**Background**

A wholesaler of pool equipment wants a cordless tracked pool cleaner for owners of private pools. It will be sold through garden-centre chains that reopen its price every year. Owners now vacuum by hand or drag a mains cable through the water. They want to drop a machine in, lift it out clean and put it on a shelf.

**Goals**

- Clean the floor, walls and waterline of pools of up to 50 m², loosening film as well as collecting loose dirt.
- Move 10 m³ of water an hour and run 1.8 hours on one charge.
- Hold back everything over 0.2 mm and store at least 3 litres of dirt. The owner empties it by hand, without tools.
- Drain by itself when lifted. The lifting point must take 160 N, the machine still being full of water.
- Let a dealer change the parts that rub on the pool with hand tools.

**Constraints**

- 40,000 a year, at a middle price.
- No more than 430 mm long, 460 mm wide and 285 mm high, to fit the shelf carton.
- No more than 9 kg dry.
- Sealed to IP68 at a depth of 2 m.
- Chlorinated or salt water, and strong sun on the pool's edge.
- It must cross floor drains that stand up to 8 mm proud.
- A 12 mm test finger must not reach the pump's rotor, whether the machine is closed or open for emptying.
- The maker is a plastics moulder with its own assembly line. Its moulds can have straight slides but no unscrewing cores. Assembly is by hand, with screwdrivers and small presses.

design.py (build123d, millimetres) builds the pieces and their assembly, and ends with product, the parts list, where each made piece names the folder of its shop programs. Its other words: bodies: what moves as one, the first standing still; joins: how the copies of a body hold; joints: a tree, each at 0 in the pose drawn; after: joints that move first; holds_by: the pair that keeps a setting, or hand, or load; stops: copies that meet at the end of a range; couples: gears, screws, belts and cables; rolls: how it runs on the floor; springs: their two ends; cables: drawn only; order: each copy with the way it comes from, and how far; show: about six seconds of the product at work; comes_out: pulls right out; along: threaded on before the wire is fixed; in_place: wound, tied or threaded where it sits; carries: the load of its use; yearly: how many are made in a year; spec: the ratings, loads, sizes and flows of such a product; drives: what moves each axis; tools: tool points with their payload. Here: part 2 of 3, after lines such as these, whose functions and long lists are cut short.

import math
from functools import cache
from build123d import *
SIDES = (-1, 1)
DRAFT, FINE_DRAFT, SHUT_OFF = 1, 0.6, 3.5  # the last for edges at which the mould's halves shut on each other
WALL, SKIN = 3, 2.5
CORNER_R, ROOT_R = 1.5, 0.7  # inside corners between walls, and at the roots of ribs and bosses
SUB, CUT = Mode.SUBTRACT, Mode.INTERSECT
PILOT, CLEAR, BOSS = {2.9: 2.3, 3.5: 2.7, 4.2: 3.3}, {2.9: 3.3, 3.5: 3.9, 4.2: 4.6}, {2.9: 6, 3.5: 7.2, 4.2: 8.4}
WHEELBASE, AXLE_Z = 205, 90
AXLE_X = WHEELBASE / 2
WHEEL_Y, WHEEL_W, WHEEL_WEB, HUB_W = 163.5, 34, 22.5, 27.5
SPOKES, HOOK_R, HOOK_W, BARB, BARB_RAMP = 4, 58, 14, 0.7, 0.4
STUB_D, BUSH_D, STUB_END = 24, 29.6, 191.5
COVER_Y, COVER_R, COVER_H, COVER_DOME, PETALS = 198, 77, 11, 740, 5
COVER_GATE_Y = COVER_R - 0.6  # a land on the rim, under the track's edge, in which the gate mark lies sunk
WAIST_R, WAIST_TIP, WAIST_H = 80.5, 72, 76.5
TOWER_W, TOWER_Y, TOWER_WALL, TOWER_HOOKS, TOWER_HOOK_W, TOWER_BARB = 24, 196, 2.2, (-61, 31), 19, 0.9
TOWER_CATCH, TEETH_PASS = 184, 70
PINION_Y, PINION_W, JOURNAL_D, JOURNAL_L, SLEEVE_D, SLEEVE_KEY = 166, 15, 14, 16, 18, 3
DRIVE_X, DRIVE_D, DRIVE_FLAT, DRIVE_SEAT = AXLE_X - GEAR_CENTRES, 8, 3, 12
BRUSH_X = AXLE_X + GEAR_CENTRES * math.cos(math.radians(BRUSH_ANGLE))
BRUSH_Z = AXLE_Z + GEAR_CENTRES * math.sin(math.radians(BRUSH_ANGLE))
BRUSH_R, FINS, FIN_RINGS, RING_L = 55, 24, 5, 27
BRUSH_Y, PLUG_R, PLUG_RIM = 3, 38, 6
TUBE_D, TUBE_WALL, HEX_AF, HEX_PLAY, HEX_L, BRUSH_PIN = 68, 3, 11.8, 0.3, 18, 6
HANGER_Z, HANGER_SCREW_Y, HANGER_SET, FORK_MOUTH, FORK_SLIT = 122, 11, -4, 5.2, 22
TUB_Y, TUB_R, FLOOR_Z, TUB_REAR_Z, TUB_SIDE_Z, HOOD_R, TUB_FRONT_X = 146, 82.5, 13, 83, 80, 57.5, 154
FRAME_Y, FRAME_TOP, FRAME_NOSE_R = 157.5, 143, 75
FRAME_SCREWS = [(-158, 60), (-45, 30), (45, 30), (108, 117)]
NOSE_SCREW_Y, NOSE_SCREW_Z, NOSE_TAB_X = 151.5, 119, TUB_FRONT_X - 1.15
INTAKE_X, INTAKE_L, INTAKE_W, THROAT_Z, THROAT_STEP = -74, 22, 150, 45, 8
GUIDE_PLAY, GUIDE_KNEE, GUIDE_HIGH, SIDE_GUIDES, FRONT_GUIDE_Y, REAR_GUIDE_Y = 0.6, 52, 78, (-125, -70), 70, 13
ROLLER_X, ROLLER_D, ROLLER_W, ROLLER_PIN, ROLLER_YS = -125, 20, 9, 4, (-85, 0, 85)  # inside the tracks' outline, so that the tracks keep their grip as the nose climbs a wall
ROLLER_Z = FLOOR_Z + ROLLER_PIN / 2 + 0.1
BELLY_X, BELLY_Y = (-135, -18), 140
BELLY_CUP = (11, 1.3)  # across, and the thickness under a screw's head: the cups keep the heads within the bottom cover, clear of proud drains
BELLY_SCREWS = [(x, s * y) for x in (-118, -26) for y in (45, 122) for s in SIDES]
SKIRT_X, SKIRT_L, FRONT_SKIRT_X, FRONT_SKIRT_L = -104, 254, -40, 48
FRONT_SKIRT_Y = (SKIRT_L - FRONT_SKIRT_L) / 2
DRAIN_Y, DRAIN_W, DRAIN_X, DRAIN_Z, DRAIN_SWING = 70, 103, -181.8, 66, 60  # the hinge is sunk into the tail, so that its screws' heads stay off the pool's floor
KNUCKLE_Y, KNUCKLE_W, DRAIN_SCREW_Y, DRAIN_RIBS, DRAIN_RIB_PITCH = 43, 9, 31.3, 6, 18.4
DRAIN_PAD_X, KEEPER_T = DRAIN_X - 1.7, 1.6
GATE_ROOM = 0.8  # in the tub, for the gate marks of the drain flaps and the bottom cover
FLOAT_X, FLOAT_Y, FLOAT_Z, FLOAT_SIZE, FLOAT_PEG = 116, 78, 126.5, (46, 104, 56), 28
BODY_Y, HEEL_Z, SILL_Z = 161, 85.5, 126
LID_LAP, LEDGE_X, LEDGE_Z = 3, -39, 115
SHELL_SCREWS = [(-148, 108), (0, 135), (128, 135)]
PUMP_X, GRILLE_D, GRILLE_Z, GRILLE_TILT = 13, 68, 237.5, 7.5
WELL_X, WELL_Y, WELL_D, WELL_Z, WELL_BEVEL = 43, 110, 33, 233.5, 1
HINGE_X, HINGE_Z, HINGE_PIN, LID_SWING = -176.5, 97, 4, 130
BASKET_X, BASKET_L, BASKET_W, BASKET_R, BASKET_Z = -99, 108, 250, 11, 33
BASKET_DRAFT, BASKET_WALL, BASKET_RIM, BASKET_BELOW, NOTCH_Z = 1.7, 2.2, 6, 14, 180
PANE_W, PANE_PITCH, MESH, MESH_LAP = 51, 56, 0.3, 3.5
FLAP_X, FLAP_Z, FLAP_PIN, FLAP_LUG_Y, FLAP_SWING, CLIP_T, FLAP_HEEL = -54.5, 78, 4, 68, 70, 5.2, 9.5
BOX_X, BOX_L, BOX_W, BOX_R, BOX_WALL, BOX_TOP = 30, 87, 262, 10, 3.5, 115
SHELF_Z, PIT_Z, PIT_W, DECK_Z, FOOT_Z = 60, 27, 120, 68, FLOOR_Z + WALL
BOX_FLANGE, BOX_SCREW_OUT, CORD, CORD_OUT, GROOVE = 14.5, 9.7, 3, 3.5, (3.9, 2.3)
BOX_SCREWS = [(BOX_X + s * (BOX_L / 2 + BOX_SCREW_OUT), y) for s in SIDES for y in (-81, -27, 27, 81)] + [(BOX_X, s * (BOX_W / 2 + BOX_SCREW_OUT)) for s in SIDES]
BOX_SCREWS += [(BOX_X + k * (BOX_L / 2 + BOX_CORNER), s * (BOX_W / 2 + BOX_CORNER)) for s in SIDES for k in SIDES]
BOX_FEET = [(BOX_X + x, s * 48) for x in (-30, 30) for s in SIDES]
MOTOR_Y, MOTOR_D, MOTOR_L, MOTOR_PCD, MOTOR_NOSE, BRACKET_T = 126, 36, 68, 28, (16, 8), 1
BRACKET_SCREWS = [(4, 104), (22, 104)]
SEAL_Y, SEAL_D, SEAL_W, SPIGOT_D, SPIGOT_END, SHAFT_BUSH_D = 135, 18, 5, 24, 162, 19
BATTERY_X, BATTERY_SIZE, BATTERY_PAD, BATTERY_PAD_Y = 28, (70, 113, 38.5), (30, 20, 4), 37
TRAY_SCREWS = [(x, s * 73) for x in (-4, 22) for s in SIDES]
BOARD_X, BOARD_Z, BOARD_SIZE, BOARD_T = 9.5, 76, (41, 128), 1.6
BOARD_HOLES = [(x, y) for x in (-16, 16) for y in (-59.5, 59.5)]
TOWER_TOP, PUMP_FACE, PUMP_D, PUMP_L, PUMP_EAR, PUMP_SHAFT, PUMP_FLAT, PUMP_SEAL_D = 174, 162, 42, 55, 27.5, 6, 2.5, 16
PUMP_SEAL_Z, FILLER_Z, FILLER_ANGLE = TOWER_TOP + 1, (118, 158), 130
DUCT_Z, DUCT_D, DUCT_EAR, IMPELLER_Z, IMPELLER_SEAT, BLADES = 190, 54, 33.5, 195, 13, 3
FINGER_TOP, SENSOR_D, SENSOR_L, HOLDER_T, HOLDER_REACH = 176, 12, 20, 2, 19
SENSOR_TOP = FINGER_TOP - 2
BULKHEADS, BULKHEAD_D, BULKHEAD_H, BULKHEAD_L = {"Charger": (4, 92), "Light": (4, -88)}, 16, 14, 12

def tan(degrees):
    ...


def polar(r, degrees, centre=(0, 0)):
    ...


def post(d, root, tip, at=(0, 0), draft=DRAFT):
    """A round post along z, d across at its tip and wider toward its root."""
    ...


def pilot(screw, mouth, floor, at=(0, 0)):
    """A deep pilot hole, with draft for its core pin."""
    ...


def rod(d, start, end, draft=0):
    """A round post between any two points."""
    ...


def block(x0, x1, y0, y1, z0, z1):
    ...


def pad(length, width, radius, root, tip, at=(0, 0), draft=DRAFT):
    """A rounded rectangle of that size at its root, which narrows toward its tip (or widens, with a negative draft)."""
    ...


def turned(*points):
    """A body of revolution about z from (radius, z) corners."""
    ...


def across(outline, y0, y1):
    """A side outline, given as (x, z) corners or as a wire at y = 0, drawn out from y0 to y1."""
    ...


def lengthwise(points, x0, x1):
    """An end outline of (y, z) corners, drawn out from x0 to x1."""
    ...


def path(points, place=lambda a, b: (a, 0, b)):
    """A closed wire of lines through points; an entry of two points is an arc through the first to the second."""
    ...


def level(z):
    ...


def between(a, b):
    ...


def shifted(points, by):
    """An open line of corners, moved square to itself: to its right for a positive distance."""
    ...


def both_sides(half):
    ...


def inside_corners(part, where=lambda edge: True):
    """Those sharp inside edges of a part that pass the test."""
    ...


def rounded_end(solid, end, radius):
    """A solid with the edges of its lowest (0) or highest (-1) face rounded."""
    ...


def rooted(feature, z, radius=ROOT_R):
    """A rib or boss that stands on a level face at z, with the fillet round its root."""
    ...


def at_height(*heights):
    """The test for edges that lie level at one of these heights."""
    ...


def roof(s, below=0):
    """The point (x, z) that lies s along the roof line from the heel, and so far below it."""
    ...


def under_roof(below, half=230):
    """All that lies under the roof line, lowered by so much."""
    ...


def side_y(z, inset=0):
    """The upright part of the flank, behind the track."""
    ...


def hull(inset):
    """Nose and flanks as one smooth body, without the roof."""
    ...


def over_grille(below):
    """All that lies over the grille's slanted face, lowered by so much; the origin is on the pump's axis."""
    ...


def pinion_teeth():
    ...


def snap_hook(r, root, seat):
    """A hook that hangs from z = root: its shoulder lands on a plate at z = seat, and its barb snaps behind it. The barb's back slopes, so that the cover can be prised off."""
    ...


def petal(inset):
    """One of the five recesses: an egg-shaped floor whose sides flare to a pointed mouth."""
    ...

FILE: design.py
def teardrop():
    ends = []
    for floor, start, end, wide in ((True, 27, 56, 4), (False, 23, 62, 9)):
        place = (lambda x, y: (x, y, 10.6 - (x - 27) * tan(6))) if floor else level(11.5)
        ends.append(path([(start, -wide / 5), (end - 1.5, -wide), ((end, 0), (end - 1.5, wide)), (start, wide / 5)], place))
    return between(*ends)


@cache
def cover_form(inset):
    r, top = COVER_R - inset, COVER_H - inset
    with BuildPart() as p:
        with BuildSketch(Plane.XZ):
            with BuildLine():
                Polyline((0, top), (0, -inset), (r, -inset), (r - 0.06, 2.5 - inset * 0.4))
                dome = CenterArc((0, top - COVER_DOME), COVER_DOME, 90, -5.4)
                ThreePointArc((r - 0.06, 2.5 - inset * 0.4), (r - 2.6 + inset * 0.3, 6 - inset * 0.75), dome @ 1)
            make_face()
        revolve(axis=Axis.Z)
        with PolarLocations(0, PETALS):
            add(petal(inset), mode=SUB)
    return p.part


def make_wheel_cover():
    with BuildPart() as p:
        add(cover_form(0))
        add([cover_form(SKIN + 0.2), pad(40, 10, 0, COVER_H, 0, (0, -COVER_GATE_Y - 5 + COVER_H * tan(DRAFT)))], mode=SUB)
        with PolarLocations(0, PETALS, 180 / PETALS):
            add(teardrop(), mode=SUB)
        hook, below = snap_hook(HOOK_R, COVER_H, WHEEL_Y + WHEEL_WEB + WALL - COVER_Y), cover_form(1.8) + block(-70, 70, -70, 70, -30, -1)
        add([hook.rotate(Axis.Z, 45 + 360 * k / SPOKES) & below for k in range(SPOKES)])
    return p.part


def waisted(tip, high, waist, z):
    return path([(-tip, -high), (tip, -high), ((waist, 0), (tip, high)), (-tip, high), ((-waist, 0), (-tip, -high))], level(z))


@cache
def side_cover_form(inset):
    with BuildPart() as p:
        with BuildSketch(Plane.XY.offset(-inset)):
            Rectangle(2 * WAIST_TIP - 9 * inset, 2 * (WAIST_H - inset))
            with GridLocations(WHEELBASE, 1, 2, 1):
                Circle(WAIST_R + inset, mode=SUB)
        extrude(amount=5, taper=DRAFT)
        if not inset:
            chamfer(p.faces().sort_by(Axis.Z)[-1].edges(), 0.6)
        less = inset * 0.4
        add(between(waisted(47 - less, WAIST_H - 1.2 - inset, 20.2 - inset, 5 - inset), waisted(31 - less, 66 - less, 12 - less, 9 - inset)))
        if not inset:
            fillet(p.faces().sort_by(Axis.Z)[-1].edges(), 12)
    return p.part


def tower_hook(at):
    """One of the side cover's two hooks, one near its lower edge and one above its middle. Its square barb snaps into a window of the tower, where a screwdriver frees it once the track is off."""
    r, seat, catch = abs(at) - 0.2, TOWER_Y + 0.5 - COVER_Y, TOWER_CATCH - COVER_Y
    side = [(r - 2.1, 7.5), (r + TOWER_BARB + 0.1, 7.5), (r + TOWER_BARB, seat), (r, seat), (r, catch), (r + TOWER_BARB, catch), (r + TOWER_BARB, catch - 0.8), (r - 0.9, catch - 4), (r - 1.8, catch - 4)]
    return (across(side, -15, 15) & pad(400, TOWER_HOOK_W, 0, 7.5, catch - 5, draft=FINE_DRAFT)).rotate(Axis.Z, math.copysign(90, at))


def make_side_cover():
    with BuildPart() as p:
        add(side_cover_form(0))
        add(side_cover_form(SKIN), mode=SUB)
        # Its back is cut away where the track's teeth pass, and two ribs stand on the tower's rim
        add([block(-80, 80, s * TEETH_PASS, s * 80, -1, SKIN) for s in SIDES], mode=SUB)
        add([tower_hook(at) for at in TOWER_HOOKS] + [pad(TOWER_W + 1, 1.6, 0, 7.5, TOWER_Y - COVER_Y, (0, at - math.copysign(8, at)), FINE_DRAFT) for at in TOWER_HOOKS])
    return p.part


def flatted(d, flat, root, tip, draft=0):
    return post(d, root, tip, draft=draft) - across([(flat + (tip - root) * tan(draft), root), (d, root), (d, tip), (flat, tip)], -d, d)


def hexagon(af, root, tip):
    with BuildPart() as p:
        with BuildSketch(Plane((0, 0, root), x_dir=(1, 0, 0), z_dir=(0, 0, tip - root))):
            RegularPolygon(af / 2, 6, major_radius=False)
        extrude(amount=abs(tip - root), taper=FINE_DRAFT)
    return p.part


def pinion_blank():
    with BuildPart() as p:
        add(pinion_teeth())
        add(post(19.5, PINION_W, WALL), mode=SUB)
    return p.part


def make_drive_pinion():
    """It is carried by the gearmotor's shaft alone, and drawn against the shaft's end."""
    with BuildPart() as p:
        add(pinion_blank())
        add(post(DRIVE_D + 5, WALL, DRIVE_SEAT + SKIN))
        add(flatted(DRIVE_D + 0.02, DRIVE_FLAT + 0.01, 0, DRIVE_SEAT, FINE_DRAFT), mode=SUB)
        add([post(DRIVE_D - 0.2, 0, 0.8, draft=45), post(3.3, DRIVE_SEAT, PINION_W, draft=0)], mode=SUB)
    return p.part


def make_brush_pinion():
    end = -JOURNAL_L - HEX_L
    with BuildPart() as p:
        add(pinion_blank())
        add([post(JOURNAL_D, 0, -JOURNAL_L, draft=FINE_DRAFT), hexagon(HEX_AF, -JOURNAL_L, end)])
        add([post(7.2, WALL, end + SKIN, draft=FINE_DRAFT), post(CLEAR[3.5], end, end + SKIN, draft=0)], mode=SUB)
    return p.part


def make_pinion_bush():
    """Polyethylene, which doesn't swell in water; a key keeps it from turning."""
    with BuildPart() as p:
        add([post(SLEEVE_D + 4, -1.8, -0.3, draft=0), post(SLEEVE_D, -1.8, -15, draft=FINE_DRAFT), pad(SLEEVE_KEY, 3, 0, -1.8, -7, (0, SLEEVE_D / 2 - 0.4))])
        add(post(JOURNAL_D + 0.3, -0.3, -15, draft=FINE_DRAFT), mode=SUB)
    return p.part


def make_shaft_bush():
    """Pressed into the motor box's spigot, it bears the pinion's load and keeps grit from the seals. Its flange lies on z = 0."""
    end = SEAL_Y + 2 * SEAL_W + 1 - SPIGOT_END
    with BuildPart() as p:
        add([post(SPIGOT_D - 1, 0, 1.5, draft=0), post(SHAFT_BUSH_D, 0, end, draft=FINE_DRAFT)])
        add(post(SHAFT_BUSH_D - 3.6, end, 0, draft=FINE_DRAFT), mode=SUB)
        add(post(DRIVE_D + 3.4, 0, -10, draft=FINE_DRAFT))
        with PolarLocations(0, 3, angular_range=180):
            add(pad(SHAFT_BUSH_D - 2, 1.4, 0, 0, -9, draft=FINE_DRAFT))
        add([post(DRIVE_D + 0.1, -10, 1.5, draft=FINE_DRAFT), post(DRIVE_D + 0.3, -10, -9.4, draft=45)], mode=SUB)
    return p.part


# ---------------------------------------------------------------- brushes


def make_brush_ring():
    """One of five rings of soft PVC; the gaps between their fins are the slits. Each fin bends half a millimetre as it sweeps the floor."""
    half = RING_L / 2
    with BuildPart() as p:
        for way in SIDES:
            add(post(2 * PLUG_R - 2, 0, way * half, draft=FINE_DRAFT))
        fins = []
        for way in SIDES:
            ends = [Wire.make_polygon([(PLUG_R - 1.5, -1.2 + less, z), (BRUSH_R - less, -0.8 + less, z), (BRUSH_R - less, 0.8 - less, z), (PLUG_R - 1.5, 1.2 - less, z)]) for z, less in ((0, 0), (way * (half - 0.5), half * tan(FINE_DRAFT)))]
            fins.append(between(*ends))
        with PolarLocations(0, FINS):
            add(fins[0] + fins[1])
        fillet(inside_corners(p.part, lambda edge: edge.length > half / 2), 1)
        add([post(TUBE_D + 0.1, way * half, 0, draft=FINE_DRAFT) for way in SIDES], mode=SUB)
    return p.part


def make_brush_tube():
    with BuildPart() as p:
        with BuildSketch():
            Circle(TUBE_D / 2)
            Circle(TUBE_D / 2 - TUBE_WALL, mode=SUB)
        extrude(amount=FIN_RINGS * RING_L)
    return p.part


def make_brush_plug():
    """Its outer face lies at z = 0, its spigot and socket below."""
    bore = TUBE_D / 2 - TUBE_WALL - 0.05
    with BuildPart() as p:
        add(turned((0, 0), (PLUG_R - 1, 0), (PLUG_R - 0.07, -1), (PLUG_R, -PLUG_RIM), (PLUG_R - 2.6, -PLUG_RIM), (PLUG_R - 2.7, -WALL), (0, -WALL)))
        # Spigot, hub and ribs
        add(turned((bore + 0.05, -WALL), (bore - 0.24, -19), (bore - 0.9, -20), (bore - 2.4, -20), (bore - 2.7, -WALL)))
        add([post(17.5, -WALL, -HEX_L - SKIN), post(BOSS[3.5], -HEX_L - SKIN, -HEX_L - 11)])
        with PolarLocations(0, 6, 30):
            add(pad(21.5, 2, 0, -WALL, -15, (19, 0), FINE_DRAFT))
        fillet(inside_corners(p.part, lambda edge: abs(math.hypot(edge.center().X, edge.center().Y) - bore) > 1), ROOT_R)  # the corner in which the tube's end sits stays square
        add([hexagon(HEX_AF + HEX_PLAY, 0, -HEX_L), pilot(3.5, -HEX_L, -HEX_L - 11)], mode=SUB)
        add(turned((2.9, -HEX_L), (5.1, -HEX_L), (5.1, -HEX_L - 0.6), (2.9, -HEX_L - 0.6)), mode=SUB)  # room for the pinion's gate mark
        with PolarLocations(24, 6):  # holes through which the tube floods and drains
            add(post(7, 0, -WALL, draft=0), mode=SUB)
    return p.part


def make_brush_bush():
    with BuildPart() as p:
        add(hexagon(HEX_AF + HEX_PLAY + 0.08, 0, -HEX_L))
        add(post(BRUSH_PIN + 0.25, 0, -HEX_L, draft=FINE_DRAFT), mode=SUB)
        add(post(BRUSH_PIN + 0.3, 0, -0.8, draft=45), mode=SUB)
    return p.part


def make_brush_hanger():
    """Its fork snaps over the pin between the brushes: with their pinions out, both brushes pull off downward."""
    with BuildPart() as p:
        add(pad(25, 2 * HANGER_SCREW_Y + 10, 4, HANGER_Z, HANGER_Z + WALL, (-2.5, 0)))
        blade = path([(-13, HANGER_Z), (-7.5, BRUSH_Z), ((0, BRUSH_Z - 7), (7.5, BRUSH_Z)), (8.5, HANGER_Z)])
        add(across(blade, -3, 3) & pad(60, 4.5, 0, HANGER_Z, BRUSH_Z - 10, draft=FINE_DRAFT))
        mouth = [(FORK_MOUTH / 2 + 2, BRUSH_Z - 7.5), (FORK_MOUTH / 2, BRUSH_Z - 2.5), (FORK_MOUTH / 2, BRUSH_Z), (1.2, BRUSH_Z), (0.9, BRUSH_Z + FORK_SLIT)]
        add([rod(BRUSH_PIN + 0.05, (0, -5, BRUSH_Z), (0, 5, BRUSH_Z)), across(both_sides(mouth[::-1]), -5, 5)], mode=SUB)
        add([post(CLEAR[3.5], HANGER_Z, HANGER_Z + WALL, (HANGER_SET, s * HANGER_SCREW_Y), 0) for s in SIDES], mode=SUB)
    return p.part


# ---------------------------------------------------------------- tub, side frames and what hangs on them

REAR_AXLE, FRONT_AXLE, BRUSH_AXLE = (-AXLE_X, AXLE_Z), (AXLE_X, AXLE_Z), (BRUSH_X, BRUSH_Z)


def hood_z(x, radius):
    return BRUSH_Z + math.sqrt(radius**2 - (x - BRUSH_X) ** 2)


def tub_outline(inset, top=150):
    """The tub from the side: a tail that is concentric with the rear wheels, the floor, and the hood over the brushes."""
    tail, hood, floor, front = TUB_R - inset, HOOD_R + inset, FLOOR_Z + inset, TUB_FRONT_X - inset
    heel, brow = polar(tail, 182, REAR_AXLE), polar(hood, 178.5, BRUSH_AXLE)
    points = [(heel[0] - (top - heel[1]) * tan(DRAFT), top), heel, (polar(tail, 215, REAR_AXLE), (-AXLE_X - math.sqrt(tail**2 - (AXLE_Z - floor) ** 2), floor))]
    points += [(brow[0] - (brow[1] - floor) * tan(1.5), floor), brow, (polar(hood, 130, BRUSH_AXLE), (front, hood_z(front, hood))), (front + (top - hood_z(front, hood)) * tan(DRAFT), top)]
    return path(points)


def tub_room(inset):
    half = TUB_Y - inset * 1.2
    return across(tub_outline(inset), -160, 160) & lengthwise(both_sides([(half + 150 * tan(FINE_DRAFT) * inset / WALL, 150), (half, 0)]), -230, 230)


def tub_rim(drop=0):
    """The height of the tub's rim, from tail to nose; it dips under the motor box's spigots."""
    dip = [(DRIVE_X + x, TUB_SIDE_Z - low - drop) for x, low in ((-16, 0), (-8, 3.5), (8, 3.5), (16, 0))]
    return [(-240, TUB_REAR_Z - drop), (-184.6, TUB_REAR_Z - drop), (-179, TUB_SIDE_Z - drop), *dip, (74, TUB_SIDE_Z - drop), (82, SILL_Z - 0.2 - drop), (240, SILL_Z - 0.2 - drop)]


def mouth(length, width, z0, z1, draft=DRAFT):
    return pad(length, width, length / 4, z0, z1, (INTAKE_X, 0), draft)


def intake(wall):
    """The intake's throat, so much outside its bore: the basket's floor lies on its shoulder all round, and its spigot stands in the basket's own throat."""
    grow, shoulder = 1.1 + 2 * wall, BASKET_Z - SKIN + wall
    wide = mouth(INTAKE_L + THROAT_STEP + grow, INTAKE_W + THROAT_STEP + grow, FLOOR_Z + (wall or -1), shoulder)
    return (wide if wall else rounded_end(wide, -1, ROOT_R)) + mouth(INTAKE_L + grow - 0.6, INTAKE_W + grow - 0.6, shoulder, THROAT_Z)


def basket_guides():
    """Ribs whose slopes lead the basket onto the spigot from 15 aside; the rear two also carry its floor."""
    stand = GUIDE_PLAY + (GUIDE_KNEE - BASKET_Z) * tan(BASKET_DRAFT)
    rib = lambda at, way, reach: [(at - way * 0.4, 0), (at, GUIDE_KNEE), (at + way * reach, GUIDE_HIGH), (at + way * (reach + 2), GUIDE_HIGH), (at + way * (reach + 3.4), 0)]
    thin = lambda length, width, at: pad(length, width, 0, FOOT_Z, GUIDE_HIGH, at, FINE_DRAFT)
    front, rear, side = BASKET_X + BASKET_L / 2 + stand, BASKET_X - BASKET_L / 2 - stand, BASKET_W / 2 + stand
    ribs = [lengthwise(rib(s * side, s, 16), x - 2, x + 2) & thin(2.6, 400, (x, 0)) for x in SIDE_GUIDES for s in SIDES]
    for s in SIDES:
        ribs += [across(rib(front, 1, 13), s * FRONT_GUIDE_Y - 2, s * FRONT_GUIDE_Y + 2) & thin(500, 2.6, (0, s * FRONT_GUIDE_Y))]
        outline = [(rear + 14, 0), (rear + 13.5, BASKET_Z), (rear + 0.2, BASKET_Z), (rear, GUIDE_KNEE), (rear - 21, GUIDE_HIGH), (-190, GUIDE_HIGH), (-190, 0)]
        ribs += [across(outline, s * REAR_GUIDE_Y - 2, s * REAR_GUIDE_Y + 2) & thin(500, 2.6, (0, s * REAR_GUIDE_Y))]
    return [rib & tub_room(WALL / 2) for rib in ribs]


def roller_well(y, grow):
    r = ROLLER_D / 2 + 1.2 + grow
    arch = path([(ROLLER_X - r - 0.3, FLOOR_Z - 1), (ROLLER_X - r, ROLLER_Z + 0.4), ((ROLLER_X, ROLLER_Z + r), (ROLLER_X + r, ROLLER_Z + 0.4)), (ROLLER_X + r + 0.3, FLOOR_Z - 1)])
    well = (across(arch, y - 20, y + 20) & pad(60, ROLLER_W + 1.6 + 2 * grow, 0, FLOOR_Z - 1, 40, (ROLLER_X, y))).solid()
    return well if grow else well.fillet(ROOT_R, well.edges().group_by(Axis.Z)[-1])


def drain_places():
    """The y of each knuckle, and the way from it toward the middle of its flap."""
    return [(s * DRAIN_Y + k * KNUCKLE_Y, -k) for s in SIDES for k in SIDES]


def drain_screw_ys():
    return [y + way * (KNUCKLE_Y - DRAIN_SCREW_Y) for y, way in drain_places()]


def drain_bosses():
    """Wedges inside the tail that take the tips of the keepers' screws."""
    return [pad(6, BOSS[2.9], 0, DRAIN_Z - 10, DRAIN_Z + 3, (DRAIN_PAD_X + 5.5, y)) & tub_room(WALL / 2) for y in drain_screw_ys()]


def make_tub():
    tail = across(tub_outline(WALL / 2), -160, 160)
    with BuildPart() as p:
        add(across(tub_outline(0), -TUB_Y, TUB_Y))
        room = tub_room(WALL)
        add(room.fillet(CORNER_R, [e for e in room.edges() if e.center().Z < SILL_Z + 10 and (abs(e.center().Y) > 100 or e.center().X > 0 and abs(e.center().Z - BRUSH_Z) > 10)]), mode=SUB)
        add(across([*tub_rim(), (240, 200), (-240, 200)], -200, 200), mode=SUB)
        # The lip that closes against the shell's nose, notched for its two tabs
        nose = hull(WALL / 2) & block(TUB_FRONT_X - 1, 200, -200, 200, SILL_Z - 0.2, 140)
        add(Solid.extrude(nose.faces().sort_by(Axis.Z)[0], (0, 0, -WALL)) - [block(140, TUB_FRONT_X + 0.7, s * TUB_Y, s * 200, 100, 140) for s in SIDES])
        x, z = TUB_FRONT_X + 0.15, SILL_Z - 0.2 - WALL
        add(across([(x - 1, z + 1), (x - 1, z - CORNER_R), (x + CORNER_R, z - CORNER_R), (x + CORNER_R, z + 1)], -TUB_Y, TUB_Y) - rod(2 * CORNER_R, (x + CORNER_R, -200, z - CORNER_R), (x + CORNER_R, 200, z - CORNER_R)))
        # Intake throat, roller wells, and ribs that carry and guide the basket
        spigot = intake(SKIN)
        add(spigot.chamfer(1.2, None, spigot.faces().sort_by(Axis.Z)[-1].edges()))
        add([pad(2, 286, 0, FOOT_Z, BASKET_Z, (x, 0), FINE_DRAFT) for x in (-108, -51)] + basket_guides())
        add([pad(16, 2, 0, FOOT_Z, BASKET_Z, (-141, s * 108), FINE_DRAFT) & tail for s in SIDES])
        # Bosses for the bottom cover, the hanger and the side frames, and pegs for the floats
        add([post(BOSS[3.5], FOOT_Z, FOOT_Z + 8, at) for at in BELLY_SCREWS])
        crown = BRUSH_Z + HOOD_R + 1.5
        add([post(BOSS[3.5], crown, HANGER_Z, (BRUSH_X + HANGER_SET, s * HANGER_SCREW_Y)) for s in SIDES])
        add([rod(BOSS[3.5], (x, s * TUB_Y, z), (x, s * (FRAME_Y - WALL), z), DRAFT) for x, z in FRAME_SCREWS for s in SIDES])
        for y in [s * FLOAT_Y + k * FLOAT_PEG for s in SIDES for k in SIDES]:
            add([pad(34, 2.6, 0, 80, FLOAT_Z, (FLOAT_X + 4, y), FINE_DRAFT) & tail, pad(14, 1.8, 0, FLOAT_Z, FLOAT_Z + 22, (FLOAT_X, y), FINE_DRAFT)])
        fillet(inside_corners(p.part, lambda edge: edge.center().Z < SILL_Z - 4), ROOT_R)
        add([roller_well(y, SKIN) & tail for y in ROLLER_YS])
        fillet(inside_corners(p.part, lambda edge: edge.center().Z < BASKET_Z), ROOT_R)
        add([pad(10, 25, 2, FOOT_Z, ROLLER_Z + 4.6, (ROLLER_X, y)) for y in ROLLER_YS])
        cuts = [intake(0)] + [roller_well(y, 0) for y in ROLLER_YS]
        cuts += [pad(ROLLER_PIN + 0.4, 20.8, 0, FLOOR_Z, ROLLER_Z + ROLLER_PIN / 2 + 0.1, (ROLLER_X, y)) for y in ROLLER_YS]
        cuts += [pad(6, 12, 2, FLOOR_Z, FLOOR_Z + GATE_ROOM, (BELLY_X[1] - 1, 0), 15)]
        cuts += [post(BELLY_CUP[0] + 1, FLOOR_Z, FLOOR_Z + BELLY_CUP[1], at) for at in BELLY_SCREWS]
        cuts += [post(PILOT[3.5], FLOOR_Z, FOOT_Z + 8, at, 0) for at in BELLY_SCREWS] + [post(CLEAR[4.2], FLOOR_Z, FOOT_Z, at, 0) for at in BOX_FEET]
        cuts += [post(PILOT[3.5], HANGER_Z, HANGER_Z - 8.5, (BRUSH_X + HANGER_SET, s * HANGER_SCREW_Y), 0) for s in SIDES] + [block(BRUSH_X - 13.5, BRUSH_X + 9, -2.5, 2.5, 100, HANGER_Z)]
        cuts += [rod(PILOT[3.5], (x, s * (TUB_Y - 2), z), (x, s * FRAME_Y, z)) for x, z in FRAME_SCREWS for s in SIDES]
        add(cuts, mode=SUB)
        # Drain windows, and the bearing pads of their flaps
        rear, pads, cuts = Plane.YZ.offset(DRAIN_PAD_X).location, drain_bosses(), []
        for (y, way), screw in zip(drain_places(), drain_screw_ys()):
            pads += [rear * pad(26.5, 7.4, 2, 3.5, 0, (y + way * 2.1, DRAIN_Z))]
            cuts += [rear * pad(KNUCKLE_W + 1, 10, 0, -1, 14, (y, DRAIN_Z + 0.3), FINE_DRAFT), rear * pad(17.6 + GATE_ROOM, 3.3, 0, 0, 3.3, (y - way * GATE_ROOM / 2, DRAIN_Z), 0)]
            cuts += [rear * post(PILOT[2.9], 0, 12, (screw, DRAIN_Z), 0)]
        cuts += [rear * pad(DRAIN_W / 2 - 8, 16, 3, 0, 32, (s * DRAIN_Y + k * (DRAIN_W / 4 - 2), 47)) for s in SIDES for k in SIDES]
        add(pads)
        add(cuts, mode=SUB)
    return p.part


def frame_outline():
    tail, low = TUB_R + 1, FLOOR_Z - 1
    shoulder = [roof(s, WALL + 1.2) for s in (0.2, 28, 56)]
    points = [polar(tail, 183.4, REAR_AXLE), (polar(tail, 215, REAR_AXLE), (-AXLE_X - math.sqrt(tail**2 - (AXLE_Z - low) ** 2), low)), (AXLE_X - 18, low), polar(FRAME_NOSE_R, -90, FRONT_AXLE)]
    points += [(polar(FRAME_NOSE_R, -35, FRONT_AXLE), polar(FRAME_NOSE_R, 15, FRONT_AXLE)), (TUB_FRONT_X - 2.6, NOSE_SCREW_Z - 5.8), (TUB_FRONT_X - 2.6, SILL_Z - 0.3), (146, SILL_Z - 0.3), (138, FRAME_TOP), (-155, FRAME_TOP)]
    return path([*points, shoulder[2], (shoulder[1], shoulder[0])])


def frame_rim(y0, y1, half):
    """The rim that follows the tub's edge, from the plate at y0 to y1."""
    lean = abs(y1 - y0) * tan(DRAFT)
    outer, inner = (between(tub_outline(a).moved(Pos(0, y0, 0)), tub_outline(b).moved(Pos(0, y1, 0))) for a, b in ((-1, -1 + lean), (2, 2 - lean)))
    inner = inner.fillet(CORNER_R, inner.faces().sort_by(Axis.Y)[0 if y0 < y1 else -1].edges())
    return (outer - inner) & across([(-240, 0), (half, 0), (half, NOSE_SCREW_Z), (0, NOSE_SCREW_Z), (0, HEEL_Z - 0.3), (-240, HEEL_Z - 0.3)], -200, 200)


def cover_tower(wall):
    """The side cover's tower, or with no wall the room in it. It is open outboard and shut by the frame's plate, so that no water is drawn in through it."""
    low, high = TOWER_HOOKS
    tower = pad(TOWER_W - 2 * (TOWER_WALL - wall), high - low + 2 * wall, wall, TOWER_Y, FRAME_Y, (0, AXLE_Z + (low + high) / 2), -FINE_DRAFT if wall else FINE_DRAFT)
    return rooted(tower, FRAME_Y) if wall else tower.fillet(0.6, tower.edges().group_by(Axis.Z)[0] + tower.edges().group_by(Axis.Z)[1])

def side_frame():
    """The right one; its inner face lies at y = -inner."""
    inner, out = FRAME_Y - WALL, Plane.XZ.location
    with BuildPart() as p:
        add(across(frame_outline(), -FRAME_Y, -inner))
        add([frame_rim(-inner, -TUB_Y - 0.2, TUB_FRONT_X - 2.7), frame_rim(-FRAME_Y, -BODY_Y, 60)])
        # Axle stubs with lugs, the brush pinion's bearing, the side cover's tower and screw bosses
        adds, cuts = [], []
        for at in (REAR_AXLE, FRONT_AXLE):
            adds += [post(STUB_D, FRAME_Y, STUB_END, at, FINE_DRAFT), rooted(post(BUSH_D + 4, FRAME_Y, WHEEL_Y - 2.2, at), FRAME_Y, CORNER_R), pad(28.4, 4, 0, WHEEL_Y - 2.2, WHEEL_Y + 0.5, at)]
            cuts += [rounded_end(post(STUB_D - 2 * WALL, inner, STUB_END - WALL, at, FINE_DRAFT), -1, ROOT_R) - post(BOSS[4.2], STUB_END, STUB_END - 16, at)]
            cuts += [rounded_end(post(BUSH_D - 2, TUB_Y, WHEEL_Y - 2.2 - WALL, at), -1, CORNER_R), pilot(4.2, STUB_END, STUB_END - 16, at)] + [post(3.3, STUB_END - WALL, STUB_END, (at[0] + k * 7, at[1]), 0) for k in SIDES]
        adds += [post(BUSH_D + 2.4, inner, TUB_Y + 0.2, FRONT_AXLE) - post(2 * HOOD_R + 1, 140, 160, BRUSH_AXLE, 0)]  # it leads the rim round the front stub's hollow
        adds += [rooted(post(SLEEVE_D + 5, root, tip, BRUSH_AXLE), root, CORNER_R) for root, tip in ((FRAME_Y, PINION_Y - 1.8), (inner, PINION_Y - 15))]
        cuts += [post(SLEEVE_D - 0.08, PINION_Y - 1.8, PINION_Y - 15, BRUSH_AXLE, FINE_DRAFT), pad(SLEEVE_KEY + 0.3, 4, 0, PINION_Y - 1.8, FRAME_Y + 1, (BRUSH_X, BRUSH_Z + SLEEVE_D / 2 - 0.7))]
        drive = DRIVE_X, AXLE_Z  # the socket that takes the motor box's spigot
        adds += [rooted(post(SPIGOT_D + 5.5, root, tip, drive), root, CORNER_R) for root, tip in ((FRAME_Y, BODY_Y), (inner, inner - 3.5))]
        cuts += [post(SPIGOT_D + 0.3, inner - 3.5, BODY_Y, drive, FINE_DRAFT), post(SPIGOT_D + 0.3, inner - 3.5, inner - 2.4, drive, 45)]
        adds += [cover_tower(TOWER_WALL), post(8.4, inner, TUB_Y - LID_LAP - 0.6, (HINGE_X, HINGE_Z))]
        adds += [pad(16, 2.4, 0, inner, TUB_Y + 0.2, (HINGE_X + 10, HINGE_Z)), pad(2.4, 12, 0, inner, TUB_Y + 0.2, (HINGE_X, HINGE_Z - 8))]
        cuts += [cover_tower(0), post(HINGE_PIN - 0.05, TUB_Y - LID_LAP - 1, FRAME_Y, (HINGE_X, HINGE_Z), 0)]
        cuts += [block(-TOWER_HOOK_W / 2, TOWER_HOOK_W / 2, AXLE_Z + at * 0.95, AXLE_Z + at + math.copysign(5, at), TOWER_CATCH - 4.5, TOWER_CATCH + 0.15) for at in TOWER_HOOKS]
        adds += [rooted(post(BOSS[3.5], inner, inner - 7.5, at), inner) for at in SHELL_SCREWS] + [post(BOSS[3.5], FRAME_Y, side_y(at[1] + 3.6, WALL) + 0.03, at, 0) for at in SHELL_SCREWS if at[1] < 120]
        cuts += [post(PILOT[3.5], inner - 8, FRAME_Y + 1, at, 0) for at in SHELL_SCREWS] + [post(CLEAR[3.5], inner, FRAME_Y, at, 0) for at in FRAME_SCREWS]
        add([out * a for a in adds])
        fillet(inside_corners(p.part, lambda edge: edge.center().X > DRIVE_X + SPIGOT_D and edge.length > 20), ROOT_R)
        add(out * pad(9, 8, 0, inner, NOSE_SCREW_Y - 3.6, (TUB_FRONT_X - 7.1, NOSE_SCREW_Z), FINE_DRAFT))
        add([out * c for c in cuts] + [rod(PILOT[3.5], (140, -NOSE_SCREW_Y, NOSE_SCREW_Z), (160, -NOSE_SCREW_Y, NOSE_SCREW_Z))], mode=SUB)
        # The plate's top leans with the shell's flank
        flank = lengthwise([(-side_y(z, WALL), z) for z in (112, 160)] + [(-170, 160), (-170, 112)], -230, 230)
        add(flank - block(-TOWER_W, TOWER_W, -200, 0, 100, SILL_Z - 1), mode=SUB)
    return p.part


def make_right_frame():
    return side_frame()


def make_left_frame():
    with BuildPart() as p:
        add(side_frame())
        mirror(about=Plane.XZ, mode=Mode.REPLACE)
    return p.part


def skirt_places():
    """Each skirt's middle and length. The rear one sweeps the whole width; the two in front leave the way to the slot open."""
    return [((SKIRT_X, 0), SKIRT_L)] + [((FRONT_SKIRT_X, s * FRONT_SKIRT_Y), FRONT_SKIRT_L) for s in SIDES]


def make_bottom_cover():
    with BuildPart() as p:
        add(pad(BELLY_X[1] - BELLY_X[0], 2 * BELLY_Y, 8, FLOOR_Z, FLOOR_Z - WALL, (sum(BELLY_X) / 2, 0), 15))
        add(mouth(INTAKE_L + 7, INTAKE_W + 7, FLOOR_Z - WALL, FLOOR_Z, 45), mode=SUB)
        with BuildSketch(Plane.XY.offset(FLOOR_Z)):
            for at, length in skirt_places():
                with Locations(at):
                    Rectangle(7.6, length + 1)
        extrude(amount=-1.2, mode=SUB)
        with BuildSketch(Plane.XY.offset(FLOOR_Z)):
            for at, length in skirt_places():
                with Locations(at):
                    Rectangle(2, length + 1)
            with Locations([(ROLLER_X, y) for y in ROLLER_YS]):
                Rectangle(ROLLER_D + 2, ROLLER_W + 1.6)
        extrude(amount=-WALL, mode=SUB)
        # Cups for the screws' heads; their floors stand in recesses of the tub
        add([post(BELLY_CUP[0], FLOOR_Z, FLOOR_Z + BELLY_CUP[1], at) for at in BELLY_SCREWS])
        add([post(7.4, FLOOR_Z - WALL, FLOOR_Z, at) for at in BELLY_SCREWS] + [post(CLEAR[3.5], FLOOR_Z - WALL, FLOOR_Z + BELLY_CUP[1], at, 0) for at in BELLY_SCREWS], mode=SUB)
    return p.part


SKIRT_SECTION = [(-3.3, 0), (-3.3, -1.5), (-0.8, -1.5), (-0.6, -10.5), (0.6, -10.5), (0.8, -1.5), (3.3, -1.5), (3.3, 0)]


def skirt_strip(length):
    with BuildPart() as p:
        with BuildSketch():
            Polygon(*SKIRT_SECTION, align=None)
        extrude(amount=length / 2, both=True)
    return p.part


def make_skirt():
    return skirt_strip(SKIRT_L)


def make_front_skirt():
    return skirt_strip(FRONT_SKIRT_L)


def make_roller():
    r, half, bore = ROLLER_D / 2, ROLLER_W / 2, ROLLER_PIN / 2 + 0.12
    with BuildPart() as p:
        add(turned((bore, 0), (r, 0), (r - 0.06, half - 1.2), (r - 1.2, half), (r - 2.6, half), (r - 2.8, 1.2), (4.3, 1.2), (4.2, half), (bore + 0.5, half), (bore + 0.07, half - 0.5)))
        mirror(about=Plane.XY)
    return p.part


def tail_band(r0, r1, a0, a1):
    """A band concentric with the tub's tail, as seen from the drain flap's hinge."""
    at = lambda r, a: polar(r, a, (-AXLE_X - DRAIN_X, AXLE_Z - DRAIN_Z))
    return path([at(r0, a0), (at(r0, (a0 + a1) / 2), at(r0, a1)), at(r1, a1 - 1.5), (at(r1, (a0 + a1) / 2), at(r1, a0))])


def make_drain_flap():
    """Its hinge is the y axis."""
    with BuildPart() as p:
        add(across(tail_band(TUB_R + 0.1, TUB_R + 2.1, 201, 223), -DRAIN_W / 2, DRAIN_W / 2))
        rib = across(tail_band(TUB_R + 1, TUB_R + 4, 207, 222), -6, 6) & Plane.YZ * pad(11, 120, 0, 30, -10, draft=2)
        add([rib.moved(Pos(0, (k - (DRAIN_RIBS - 1) / 2) * DRAIN_RIB_PITCH, 0)) for k in range(DRAIN_RIBS)])
        # A knuckle's nose meets the tub at full swing
        knuckle = path([(0, 4.2), ((-4.2, 0), (-3.4, -2.5)), (2.7, -11), (2.2, -5.7), (1.5, -3), (6.2, 1.5), (5.9, 3.5)])
        for s in SIDES:
            y = s * KNUCKLE_Y
            add(across(knuckle, y - KNUCKLE_W / 2, y + KNUCKLE_W / 2) & (Plane.YZ * pad(KNUCKLE_W, 40, 0, 0, -8, (y, 0)) + Plane.YZ * pad(KNUCKLE_W, 40, 0, 0, 8, (y, 0))))
            add(rod(3, (0, s * DRAIN_W / 2, 0), (0, 2 * y - s * DRAIN_W / 2, 0)))
            add(Plane.YZ * pad(KNUCKLE_W - 4, 5.6, 1, 8, -1.4, (y, -0.6)), mode=SUB)
    return p.part


def make_flap_keeper():
    """It straddles a knuckle and closes the grooves of its two pins."""
    with BuildPart() as p:
        with BuildSketch() as plan:
            Polygon((-11, -3.6), (-5, -3.6), (-5, 5), (5, 5), (5, -3.6), (15.3, -3.6), (15.3, 3.6), (8, 8), (-8, 8), (-11, 3.6), align=None)
            fillet(plan.vertices(), 1)
            with Locations((KNUCKLE_Y - DRAIN_SCREW_Y, 0)):
                Circle(CLEAR[2.9] / 2, mode=SUB)
        extrude(amount=KEEPER_T / 2, both=True)
    return p.part


def make_float():
    with BuildPart() as p:
        add(pad(*FLOAT_SIZE[:2], 8, 0, FLOAT_SIZE[2], draft=2))
        fillet(p.faces().sort_by(Axis.Z)[-1].edges(), 5)
        add([pad(14.1, 1.9, 0, 0, 23, (0, k * FLOAT_PEG), FINE_DRAFT) for k in SIDES], mode=SUB)
    return p.part


# ---------------------------------------------------------------- filter basket


@cache
def basket_form(inset):
    with BuildPart() as p:
        less = inset * (1 - tan(BASKET_DRAFT))
        add(pad(BASKET_L - 2 * less, BASKET_W - 2 * less, BASKET_R - less, BASKET_Z + inset, 230, (BASKET_X, 0), -BASKET_DRAFT))
        if inset >= 0:
            fillet(p.faces().sort_by(Axis.Z)[0].edges(), 6 - inset)
    return p.part


@cache
def under_basket_rim(below):
    """The rim follows the lid, and dips at the front for the latch."""
    notch = both_sides([(70 + below * 0.4, NOTCH_Z - below), (120 + below * 0.4, NOTCH_Z + 55 - below)])
    return under_roof(BASKET_BELOW + below) - lengthwise(notch, -60, 0)


WALLS = {"front": (1, 0), "rear": (-1, 0), "left": (0, 1), "right": (0, -1)}


def basket_wall(side):
    """The plane of a wall's outer face: x runs along the wall, y up it from the floor, and z out of the basket."""
    way = WALLS[side]
    origin = (BASKET_X + way[0] * BASKET_L / 2, way[1] * BASKET_W / 2, BASKET_Z)
    return Plane(origin, x_dir=(-way[1], way[0], 0), z_dir=(*way, -tan(BASKET_DRAFT)))


def panes(side):
    """The windows of a wall, as corners in its plane."""
    if side in ("left", "right"):
        k = 1 if side == "right" else -1
        shapes = [[(-39, 22), (-3, 22), (-3, 64), (-39, 64)], [(3, 22), (39, 22), (39, 64), (3, 64)], [(-39, 71), (-3, 71), (-3, 133), (-20, 121), (-39, 103)], [(3, 71), (39, 71), (39, 154), (20, 146), (3, 137)]]
        return [[(k * u, v) for u, v in shape][::k] for shape in shapes]
    rows = [(14, 56), (65, 135)] if side == "front" else [(22, 78)]
    return [[(u - PANE_W / 2, low), (u + PANE_W / 2, low), (u + PANE_W / 2, high), (u - PANE_W / 2, high)] for low, high in rows for u in [(k - 1.5) * PANE_PITCH for k in range(4)]]


def throat(grow, z0, z1, draft=DRAFT):
    length = INTAKE_L + 2 * SKIN + 1.2 + 2 * grow
    return pad(length, INTAKE_W + length - INTAKE_L, 7 + grow, z0, z1, (INTAKE_X, 0), draft)


def make_basket():
    with BuildPart() as p:
        add(basket_form(0) & under_basket_rim(0))
        add(basket_form(-BASKET_RIM) & (under_basket_rim(0) - under_basket_rim(SKIN)))
        add(basket_form(BASKET_WALL), mode=SUB)
        for side in WALLS:
            with BuildSketch(basket_wall(side).offset(1)):
                for corners in panes(side):
                    Polygon(*corners, align=None)
            extrude(amount=-BASKET_WALL - 2, taper=3, mode=SUB)
        add(mesh_in_place(), mode=SUB)
        add(throat(BASKET_WALL, BASKET_Z, FLAP_Z - 2))
        # Two slit clips for the flap's pins
        for s in SIDES:
            add(pad(10.8, CLIP_T, 0, BASKET_Z + 1, FLAP_Z + 3, (FLAP_X + 0.2, s * FLAP_LUG_Y), FINE_DRAFT))
            add([rod(FLAP_PIN + 0.25, (FLAP_X, s * (FLAP_LUG_Y - 3), FLAP_Z), (FLAP_X, s * (FLAP_LUG_Y + 3), FLAP_Z)), pad(FLAP_PIN - 0.6, 6, 0, FLAP_Z, FLAP_Z + 3, (FLAP_X, s * FLAP_LUG_Y), -3)], mode=SUB)
            add(pad(1.6, 7, 0, FLAP_Z, FLAP_Z - 13, (FLAP_X, s * FLAP_LUG_Y)), mode=SUB)
        add([throat(0, BASKET_Z, FLAP_Z + 5), throat(1.8, BASKET_Z, BASKET_Z + 1.8, 46)], mode=SUB)
    return p.part


def mesh_outline(side):
    """A panel covers all the windows of its wall, and laps over the frame round them."""
    if side == "right":
        low, _, rear, front = panes(side)
        edge = [low[0], (front[1][0], low[0][1]), *front[2:], *rear[3:]]
    else:
        (left, low), (right, high) = panes(side)[0][0], panes(side)[-1][2]
        edge = [(left, low), (right, low), (right, high), (left, high)]
    return [(round(u, 1), round(v, 1)) for u, v in shifted([edge[-1], *edge, edge[0]], MESH_LAP)[1:-1]]


def mesh_panel(side):
    with BuildPart() as p:
        with BuildSketch():
            Polygon(*mesh_outline(side), align=None)
        extrude(amount=MESH)
    return p.part


def mesh_place(side):
    """The panels lie on the mould's core, and the frame is moulded onto them: they are flush with its inner face, and the water presses them on its ribs."""
    place = basket_wall(side).offset(-BASKET_WALL).location
    return place * Location((0, 0, MESH), (0, 180, 0)) if side == "left" else place


def mesh_in_place():
    return [mesh_place(side) * mesh_panel("right" if side == "left" else side) for side in WALLS]


def make_front_mesh():
    return mesh_panel("front")


def make_rear_mesh():
    return mesh_panel("rear")


def make_side_mesh():
    return mesh_panel("right")


def make_inlet_flap():
    """Its hinge is the y axis; heavier than water, it lies on the basket's throat."""
    with BuildPart() as p:
        add(pad(31, 170, 5, 0, -2, (-22, 0)))
        add(pad(31, 170, 5, 0, 1.6, (-22, 0)) - pad(27.4, 166.4, 3.2, 0, 1.6, (-22, 0), -DRAFT))
        add([pad(22, 1.6, 0, 0, 1.6, (-22, y)) for y in (-34, 0, 34)])
        add(block(-8, 0, CLIP_T / 2 + 0.2 - FLAP_LUG_Y, FLAP_LUG_Y - CLIP_T / 2 - 0.2, -2, 0))
        add(rod(FLAP_PIN, (0, -FLAP_LUG_Y - 4, 0), (0, FLAP_LUG_Y + 4, 0)))
        # Two heels meet the throat at full swing, so that the flap always falls shut
        x, z = polar(FLAP_HEEL, FLAP_SWING - 113.7)
        add([across([(0, 0), (0, -1.8), (x, z), (x + 0.8, z), (x + 1, 0)], y - 1.5, y + 1.5) & pad(60, 2.4, 0, 0, z, (0, y), FINE_DRAFT) for y in (-40, 40)])
    return p.part




def box_ring(out, z0, z1, draft=0):
    """The box's plan, so far outside its inner rim."""
    return pad(BOX_L + 2 * out, BOX_W + 2 * out, BOX_R + out, z0, z1, (BOX_X, 0), draft)


def box_form(out):
    """A long trough for the motors, with a pit in the middle for the battery."""
    lost = (BOX_TOP - SHELF_Z - CORNER_R) * tan(DRAFT) + 0.6
    pit = pad(BOX_L + 2 * (out - lost), PIT_W + 2 * out, 4 + out, SHELF_Z + CORNER_R, PIT_Z - out, (BOX_X, 0))
    return rounded_end(box_ring(out, BOX_TOP, SHELF_Z - out, DRAFT), 0, CORNER_R + out) + rounded_end(pit, 0, CORNER_R + out)


def make_motor_box():
    mounts = [(x, s * y) for x, y in BRACKET_SCREWS for s in SIDES] + TRAY_SCREWS
    with BuildPart() as p:
        add([box_form(BOX_WALL), box_ring(BOX_FLANGE, BOX_TOP, BOX_TOP - 4, DRAFT)])
        fillet(inside_corners(p.part, at_height(BOX_TOP - 4)), CORNER_R)
        add([post(BOSS[3.5], BOX_TOP - 4, BOX_TOP - 11, at) for at in BOX_SCREWS] + [post(BOSS[3.5], PIT_Z - BOX_WALL, FOOT_Z, at) for at in BOX_FEET])
        add([outboard(s, DRIVE_X, 0, AXLE_Z) * (post(SPIGOT_D, BOX_W / 2, SPIGOT_END - 0.8, draft=FINE_DRAFT) + post(SPIGOT_D - 1.6, SPIGOT_END - 0.8, SPIGOT_END, draft=45)) for s in SIDES])
        fillet(inside_corners(p.part), ROOT_R)
        groove = box_ring(CORD_OUT + GROOVE[0] / 2, BOX_TOP, BOX_TOP - GROOVE[1]) - box_ring(CORD_OUT - GROOVE[0] / 2, BOX_TOP, BOX_TOP - GROOVE[1])
        add([box_form(0), rounded_end(groove, 0, 0.4)], mode=SUB)
        add([post(BOSS[3.5], SHELF_Z, DECK_Z, at) for at in mounts])
        fillet(inside_corners(p.part, at_height(SHELF_Z)), ROOT_R)
        # Ribs that locate the battery
        length, width, _ = BATTERY_SIZE
        for y in (-36, 36):
            for edge, wall in ((BATTERY_X - length / 2 - 0.3, BOX_X - BOX_L / 2), (BATTERY_X + length / 2 + 0.3, BOX_X + BOX_L / 2)):
                add(pad(abs(wall - edge), 2.2, 0, PIT_Z, PIT_Z + 22, ((wall + edge) / 2, y), FINE_DRAFT))
        reach = (PIT_W - width) / 2 - 0.3
        add([pad(2.2, reach, 0, PIT_Z, PIT_Z + 22, (BATTERY_X + x, s * (PIT_W - reach) / 2), FINE_DRAFT) for x in (-18, 18) for s in SIDES])
        cuts = [pilot(3.5, BOX_TOP, BOX_TOP - 11, at) for at in BOX_SCREWS] + [post(PILOT[3.5], FOOT_Z, FOOT_Z + 8, at, 0) for at in BOX_FEET]
        cuts += [post(PILOT[3.5], DECK_Z, DECK_Z - 9.6, at, 0) for at in mounts]
        # One core pin forms the seats of the gearmotor's nose, both seals and the shaft's bush, so the shaft runs true in the seals
        nose, seal, bush, inner = MOTOR_NOSE[0] / 2 + 0.04, SEAL_D / 2 - 0.04, SHAFT_BUSH_D / 2 - 0.04, SEAL_Y + 2 * SEAL_W
        bore = turned((0, 125), (nose, 125), (nose, SEAL_Y), (seal, SEAL_Y), (seal, inner), (bush, inner + 1), (bush + (SPIGOT_END - inner - 1) * tan(FINE_DRAFT), SPIGOT_END), (0, SPIGOT_END))
        cuts += [outboard(s, DRIVE_X, 0, AXLE_Z) * bore for s in SIDES]
        add(cuts, mode=SUB)
    return p.part


def make_gasket():
    with BuildPart() as p:
        with BuildSketch(mode=Mode.PRIVATE) as plan:
            RectangleRounded(BOX_L + 2 * CORD_OUT, BOX_W + 2 * CORD_OUT, BOX_R + CORD_OUT)
        line = plan.sketch.face().outer_wire()
        with BuildSketch(Plane(line @ 0, z_dir=line % 0)):
            Circle(CORD / 2)
        sweep(path=line)
    return p.part


def pump_tower(wall):
    """The tower, so much outside its room: it fits closely round the pump motor, with a lobe for each ear of the motor's flange."""
    top = TOWER_TOP - BOX_WALL + wall
    return post(PUMP_D + 0.8 + 2 * wall, BOX_TOP, top, (PUMP_X, 0), FINE_DRAFT) + pad(16 + 2 * wall, 2 * (PUMP_EAR + 7.5 + wall), 5 + wall, BOX_TOP, top, (PUMP_X, 0), FINE_DRAFT)


def make_box_cover():
    top, pump, finger, holder = BOX_TOP + BOX_WALL, (PUMP_X, 0), (WELL_X, -WELL_Y), (WELL_X, HOLDER_REACH - WELL_Y)
    with BuildPart() as p:
        add([box_ring(BOX_FLANGE, BOX_TOP, top, DRAFT), pump_tower(BOX_WALL), post(PUMP_SEAL_D + 6, TOWER_TOP, PUMP_SEAL_Z + 2 * SEAL_W + 0.5, pump)])
        add([box_ring(-0.4, BOX_TOP, BOX_TOP - WALL, 8) - box_ring(-2.9, BOX_TOP, BOX_TOP - WALL, -DRAFT), box_ring(4, top, top + 6, DRAFT) - box_ring(1.5, top, top + 6, -DRAFT)])
        add([pad(BOX_L + 4, 2.4, 0, top, top + 6, (BOX_X, y)) for y in (-62, 62)])
        add([post(BOSS[3.5], TOWER_TOP - 2, DUCT_Z, (PUMP_X, s * DUCT_EAR)) for s in SIDES])
        # A hollow finger holds the Hall sensor under the button's magnet
        add([post(SENSOR_D + 6, top, FINGER_TOP, finger, FINE_DRAFT), post(BOSS[3.5], top, BOX_TOP + 11.5, holder)])
        fillet(inside_corners(p.part, at_height(BOX_TOP)), 0.4)  # the lip's root stays clear of the box's rim
        fillet(inside_corners(p.part), ROOT_R)
        add([rounded_end(pump_tower(0), -1, CORNER_R), post(SENSOR_D + 0.2, BOX_TOP, SENSOR_TOP, finger, FINE_DRAFT)], mode=SUB)
        add([post(BOSS[3.5], TOWER_TOP - BOX_WALL, PUMP_FACE, (PUMP_X, s * PUMP_EAR)) for s in SIDES])
        cuts = [post(CLEAR[3.5], BOX_TOP, top, at, 0) for at in BOX_SCREWS] + [post(BULKHEAD_D + 0.2, BOX_TOP, top, at, 0) for at in BULKHEADS.values()] + [post(PILOT[3.5], BOX_TOP, BOX_TOP + 9, holder, 0)]
        cuts += [post(PILOT[3.5], PUMP_FACE, PUMP_FACE + 8.5, (PUMP_X, s * PUMP_EAR), 0) for s in SIDES] + [pilot(3.5, DUCT_Z, TOWER_TOP - 1, (PUMP_X, s * DUCT_EAR)) for s in SIDES]
        seat, end, r = PUMP_SEAL_Z, PUMP_SEAL_Z + 2 * SEAL_W, PUMP_SEAL_D / 2 - 0.04
        cuts += [Pos(*pump) * turned((0, 165), (6.1, 165), (6.05, seat), (r, seat), (r, end), (r + 0.5, end + 0.6), (0, end + 0.6))]
        add(cuts, mode=SUB)
    return p.part


def make_sensor_holder():
    """Its foot lies under the box's cover at z = 0; its blade props the sensor up in the finger, beside the leads."""
    with BuildPart() as p:
        add(pad(8, HOLDER_REACH + 2, 1, -HOLDER_T, 0, (0, HOLDER_REACH / 2 + 3)))
        add(pad(6, 2.6, 0, 0, SENSOR_TOP - SENSOR_L - BOX_TOP, (0, 3.5), FINE_DRAFT))
        add(post(CLEAR[3.5], -HOLDER_T, 0, (0, HOLDER_REACH), 0), mode=SUB)
    return p.part


def make_board_tray():
    with BuildPart() as p:
        add(pad(BOARD_SIZE[0] + 1, 158, 5, DECK_Z, DECK_Z + SKIN, (BOARD_X, 0)))
        add([pad(2, 146, 0, DECK_Z + SKIN, BOARD_Z - 1.5, (BOARD_X + x, 0)) for x in (-8, -3, 2, 7)])
        with Locations([(BOARD_X + x, y) for x, y in BOARD_HOLES]):
            add(post(BOSS[2.9], DECK_Z + SKIN, BOARD_Z))
            add(pilot(2.9, BOARD_Z, DECK_Z), mode=SUB)
        with Locations(TRAY_SCREWS):
            add(post(CLEAR[3.5], DECK_Z, BOARD_Z, draft=0), mode=SUB)
    return p.part


def make_battery_pad():
    with BuildPart() as p:
        with BuildSketch():
            RectangleRounded(*BATTERY_PAD[:2], 3)
        extrude(amount=BATTERY_PAD[2])
    return p.part


BRACKET_FOOT, BRACKET_UP = (-4, 28, 28), 41  # from x, to x, reach inboard; height


def bracket_holes():
    return [polar(MOTOR_PCD / 2, 45 + 90 * k, (DRIVE_X, AXLE_Z - DECK_Z)) for k in range(4)]


def bracket_face():
    return [(BRACKET_FOOT[0], 2 * BRACKET_T), (DRIVE_X + 16, 2 * BRACKET_T), (DRIVE_X + 16, BRACKET_UP - 2), (DRIVE_X - 18, BRACKET_UP - 2), (BRACKET_FOOT[0], 12)]


def motor_bracket():
    """The right one. The gearmotor's nose centres it; this thin arm only takes its torque, and has wide holes. Its foot stands on z = 0, and the gearmotor's face lies at y = 0."""
    x0, x1, reach = BRACKET_FOOT
    with BuildPart() as p:
        with BuildSketch(Plane.XZ):
            Polygon(*bracket_face(), align=None)
            with Locations((DRIVE_X, AXLE_Z - DECK_Z)):
                Circle(MOTOR_NOSE[0] / 2 + 0.1, mode=SUB)
            with Locations(bracket_holes()):
                Circle(1.7, mode=SUB)
        extrude(amount=BRACKET_T)
        with BuildSketch(Plane.YZ.offset(x0)):
            with Locations((BRACKET_T, 2 * BRACKET_T)):
                Circle(2 * BRACKET_T)
                Circle(BRACKET_T, mode=SUB)
                Rectangle(10, 10, align=Align.MAX, mode=CUT)
            with Locations((BRACKET_T, 0)):
                Rectangle(reach - BRACKET_T, BRACKET_T, align=Align.MIN)
        extrude(amount=x1 - x0)
        add([post(CLEAR[4.2], 0, BRACKET_T, (x, MOTOR_Y - y), 0) for x, y in BRACKET_SCREWS], mode=SUB)
    return p.part


def make_right_bracket():
    return motor_bracket()


def make_left_bracket():
    with BuildPart() as p:
        add(motor_bracket())
        mirror(about=Plane.XZ, mode=Mode.REPLACE)
    return p.part


def make_main_board():
    with BuildPart() as p:
        with BuildSketch():
            Rectangle(*BOARD_SIZE)
            with Locations(BOARD_HOLES):
                Circle(1.6, mode=SUB)
        extrude(amount=BOARD_T)
    return p.part


def make_duct():
    r = DUCT_D / 2
    with BuildPart() as p:
        add([post(DUCT_D + 3.2, DUCT_Z, 245, draft=FINE_DRAFT), post(DUCT_D + 9, DUCT_Z, DUCT_Z + SKIN)])
        add(pad(10, 2 * DUCT_EAR + 9, 3, DUCT_Z, DUCT_Z + SKIN))  # screw ears
        for middle in (0, 180):  # bars that keep fingers and leads out of the inlet
            with PolarLocations(r + 3.1, 7, middle - 67.5, 135, endpoint=True):
                add(pad(2.5, 2, 0, DUCT_Z, TOWER_TOP + 0.5, draft=FINE_DRAFT))
        add([turned((0, DUCT_Z), (r + 1.8, DUCT_Z), (r + 0.6, DUCT_Z + 1.5), (r + 0.15, DUCT_Z + 4), (r - 0.4, 246), (0, 246)), over_grille(WALL + 0.5)], mode=SUB)
        add([post(CLEAR[3.5], DUCT_Z, DUCT_Z + SKIN, (0, s * DUCT_EAR), 0) for s in SIDES], mode=SUB)
    return p.part


BLADE_SWEEP, BLADE_RISE, BLADE_T = 104, 13, 2


def blade(r0, r1, low, high, a0=0, a1=BLADE_SWEEP):
    """A stretch of the blades' screw surface, between two heights over it: left-handed, 45 mm a turn, so that it lifts as it turns anticlockwise."""
    sections = []
    for k in range(7):
        a = a0 + (a1 - a0) * k / 6
        z = 1.5 + BLADE_RISE * a / BLADE_SWEEP
        sections.append(Wire.make_polygon([(*polar(r, -a), z + h) for r, h in ((r0, low), (r1, low), (r1, high), (r0, high))]))
    return Solid.make_loft(sections)


def under_blade(r0, r1):
    """All that lies under a blade's middle surface. Its end leans, for there the mould's halves shut on each other."""
    top = 1.5 + BLADE_RISE + BLADE_T / 2
    lean = across([(1, top - 1), (0, top), (-20 * tan(SHUT_OFF), top - 20), (1, top - 20)], -r1, -r0)
    return blade(r0, r1, -20, BLADE_T / 2) + lean.rotate(Axis.Z, 90 - BLADE_SWEEP)


def make_impeller():
    with BuildPart() as p:
        add(post(13.4, 0, 18))
        with PolarLocations(0, BLADES):
            add(blade(6, DUCT_D / 2 - 0.8, 0, BLADE_T))
            add(post(14.2, 18, 0) & under_blade(5, 9))  # under a blade the hub's draft is turned round
        add([flatted(PUMP_SHAFT + 0.02, PUMP_FLAT + 0.01, 0, IMPELLER_SEAT, FINE_DRAFT), post(3.3, 0, 18, draft=0), post(8, 18, IMPELLER_SEAT + SKIN)], mode=SUB)
    return p.part


# ---------------------------------------------------------------- bought and standard parts


def make_gearmotor():
    """Its mounting face lies at z = 0."""
    r, nose, long = MOTOR_D / 2, MOTOR_NOSE[0] / 2, MOTOR_NOSE[1]
    with BuildPart() as p:
        add(turned((4.05, long), (nose - 0.6, long), (nose, long - 0.6), (nose, 0), (r, 0), (r, -30), (r - 0.6, -30.5), (r - 0.6, 8 - MOTOR_L), (r - 3, 8 - MOTOR_L), (r - 3, -MOTOR_L), (0, -MOTOR_L), (0, -14), (4.05, -14)))
        with PolarLocations(MOTOR_PCD / 2, 4, 45):
            add(post(3, 0, -7, draft=0), mode=SUB)
    return p.part


def motor_shaft(d, flat, start, seat, end):
    """A shaft with a flat and an M3 hole in its end, which is chamfered to pass the seals' lips."""
    with BuildPart() as p:
        add([post(d, start, seat - 1, draft=0), flatted(d, flat, seat - 1, end)])
        add(turned((0, start), (d / 2, start), (d / 2, end - 1.5), (d / 2 - 0.55, end), (0, end)), mode=CUT)
        add(post(3, end, end - 9, draft=0), mode=SUB)
    return p.part


DRIVE_END, PUMP_END = PINION_Y + DRIVE_SEAT - MOTOR_Y, IMPELLER_Z + IMPELLER_SEAT - PUMP_FACE


def make_gearmotor_shaft():
    return motor_shaft(DRIVE_D, DRIVE_FLAT, -14, DRIVE_END - DRIVE_SEAT, DRIVE_END)
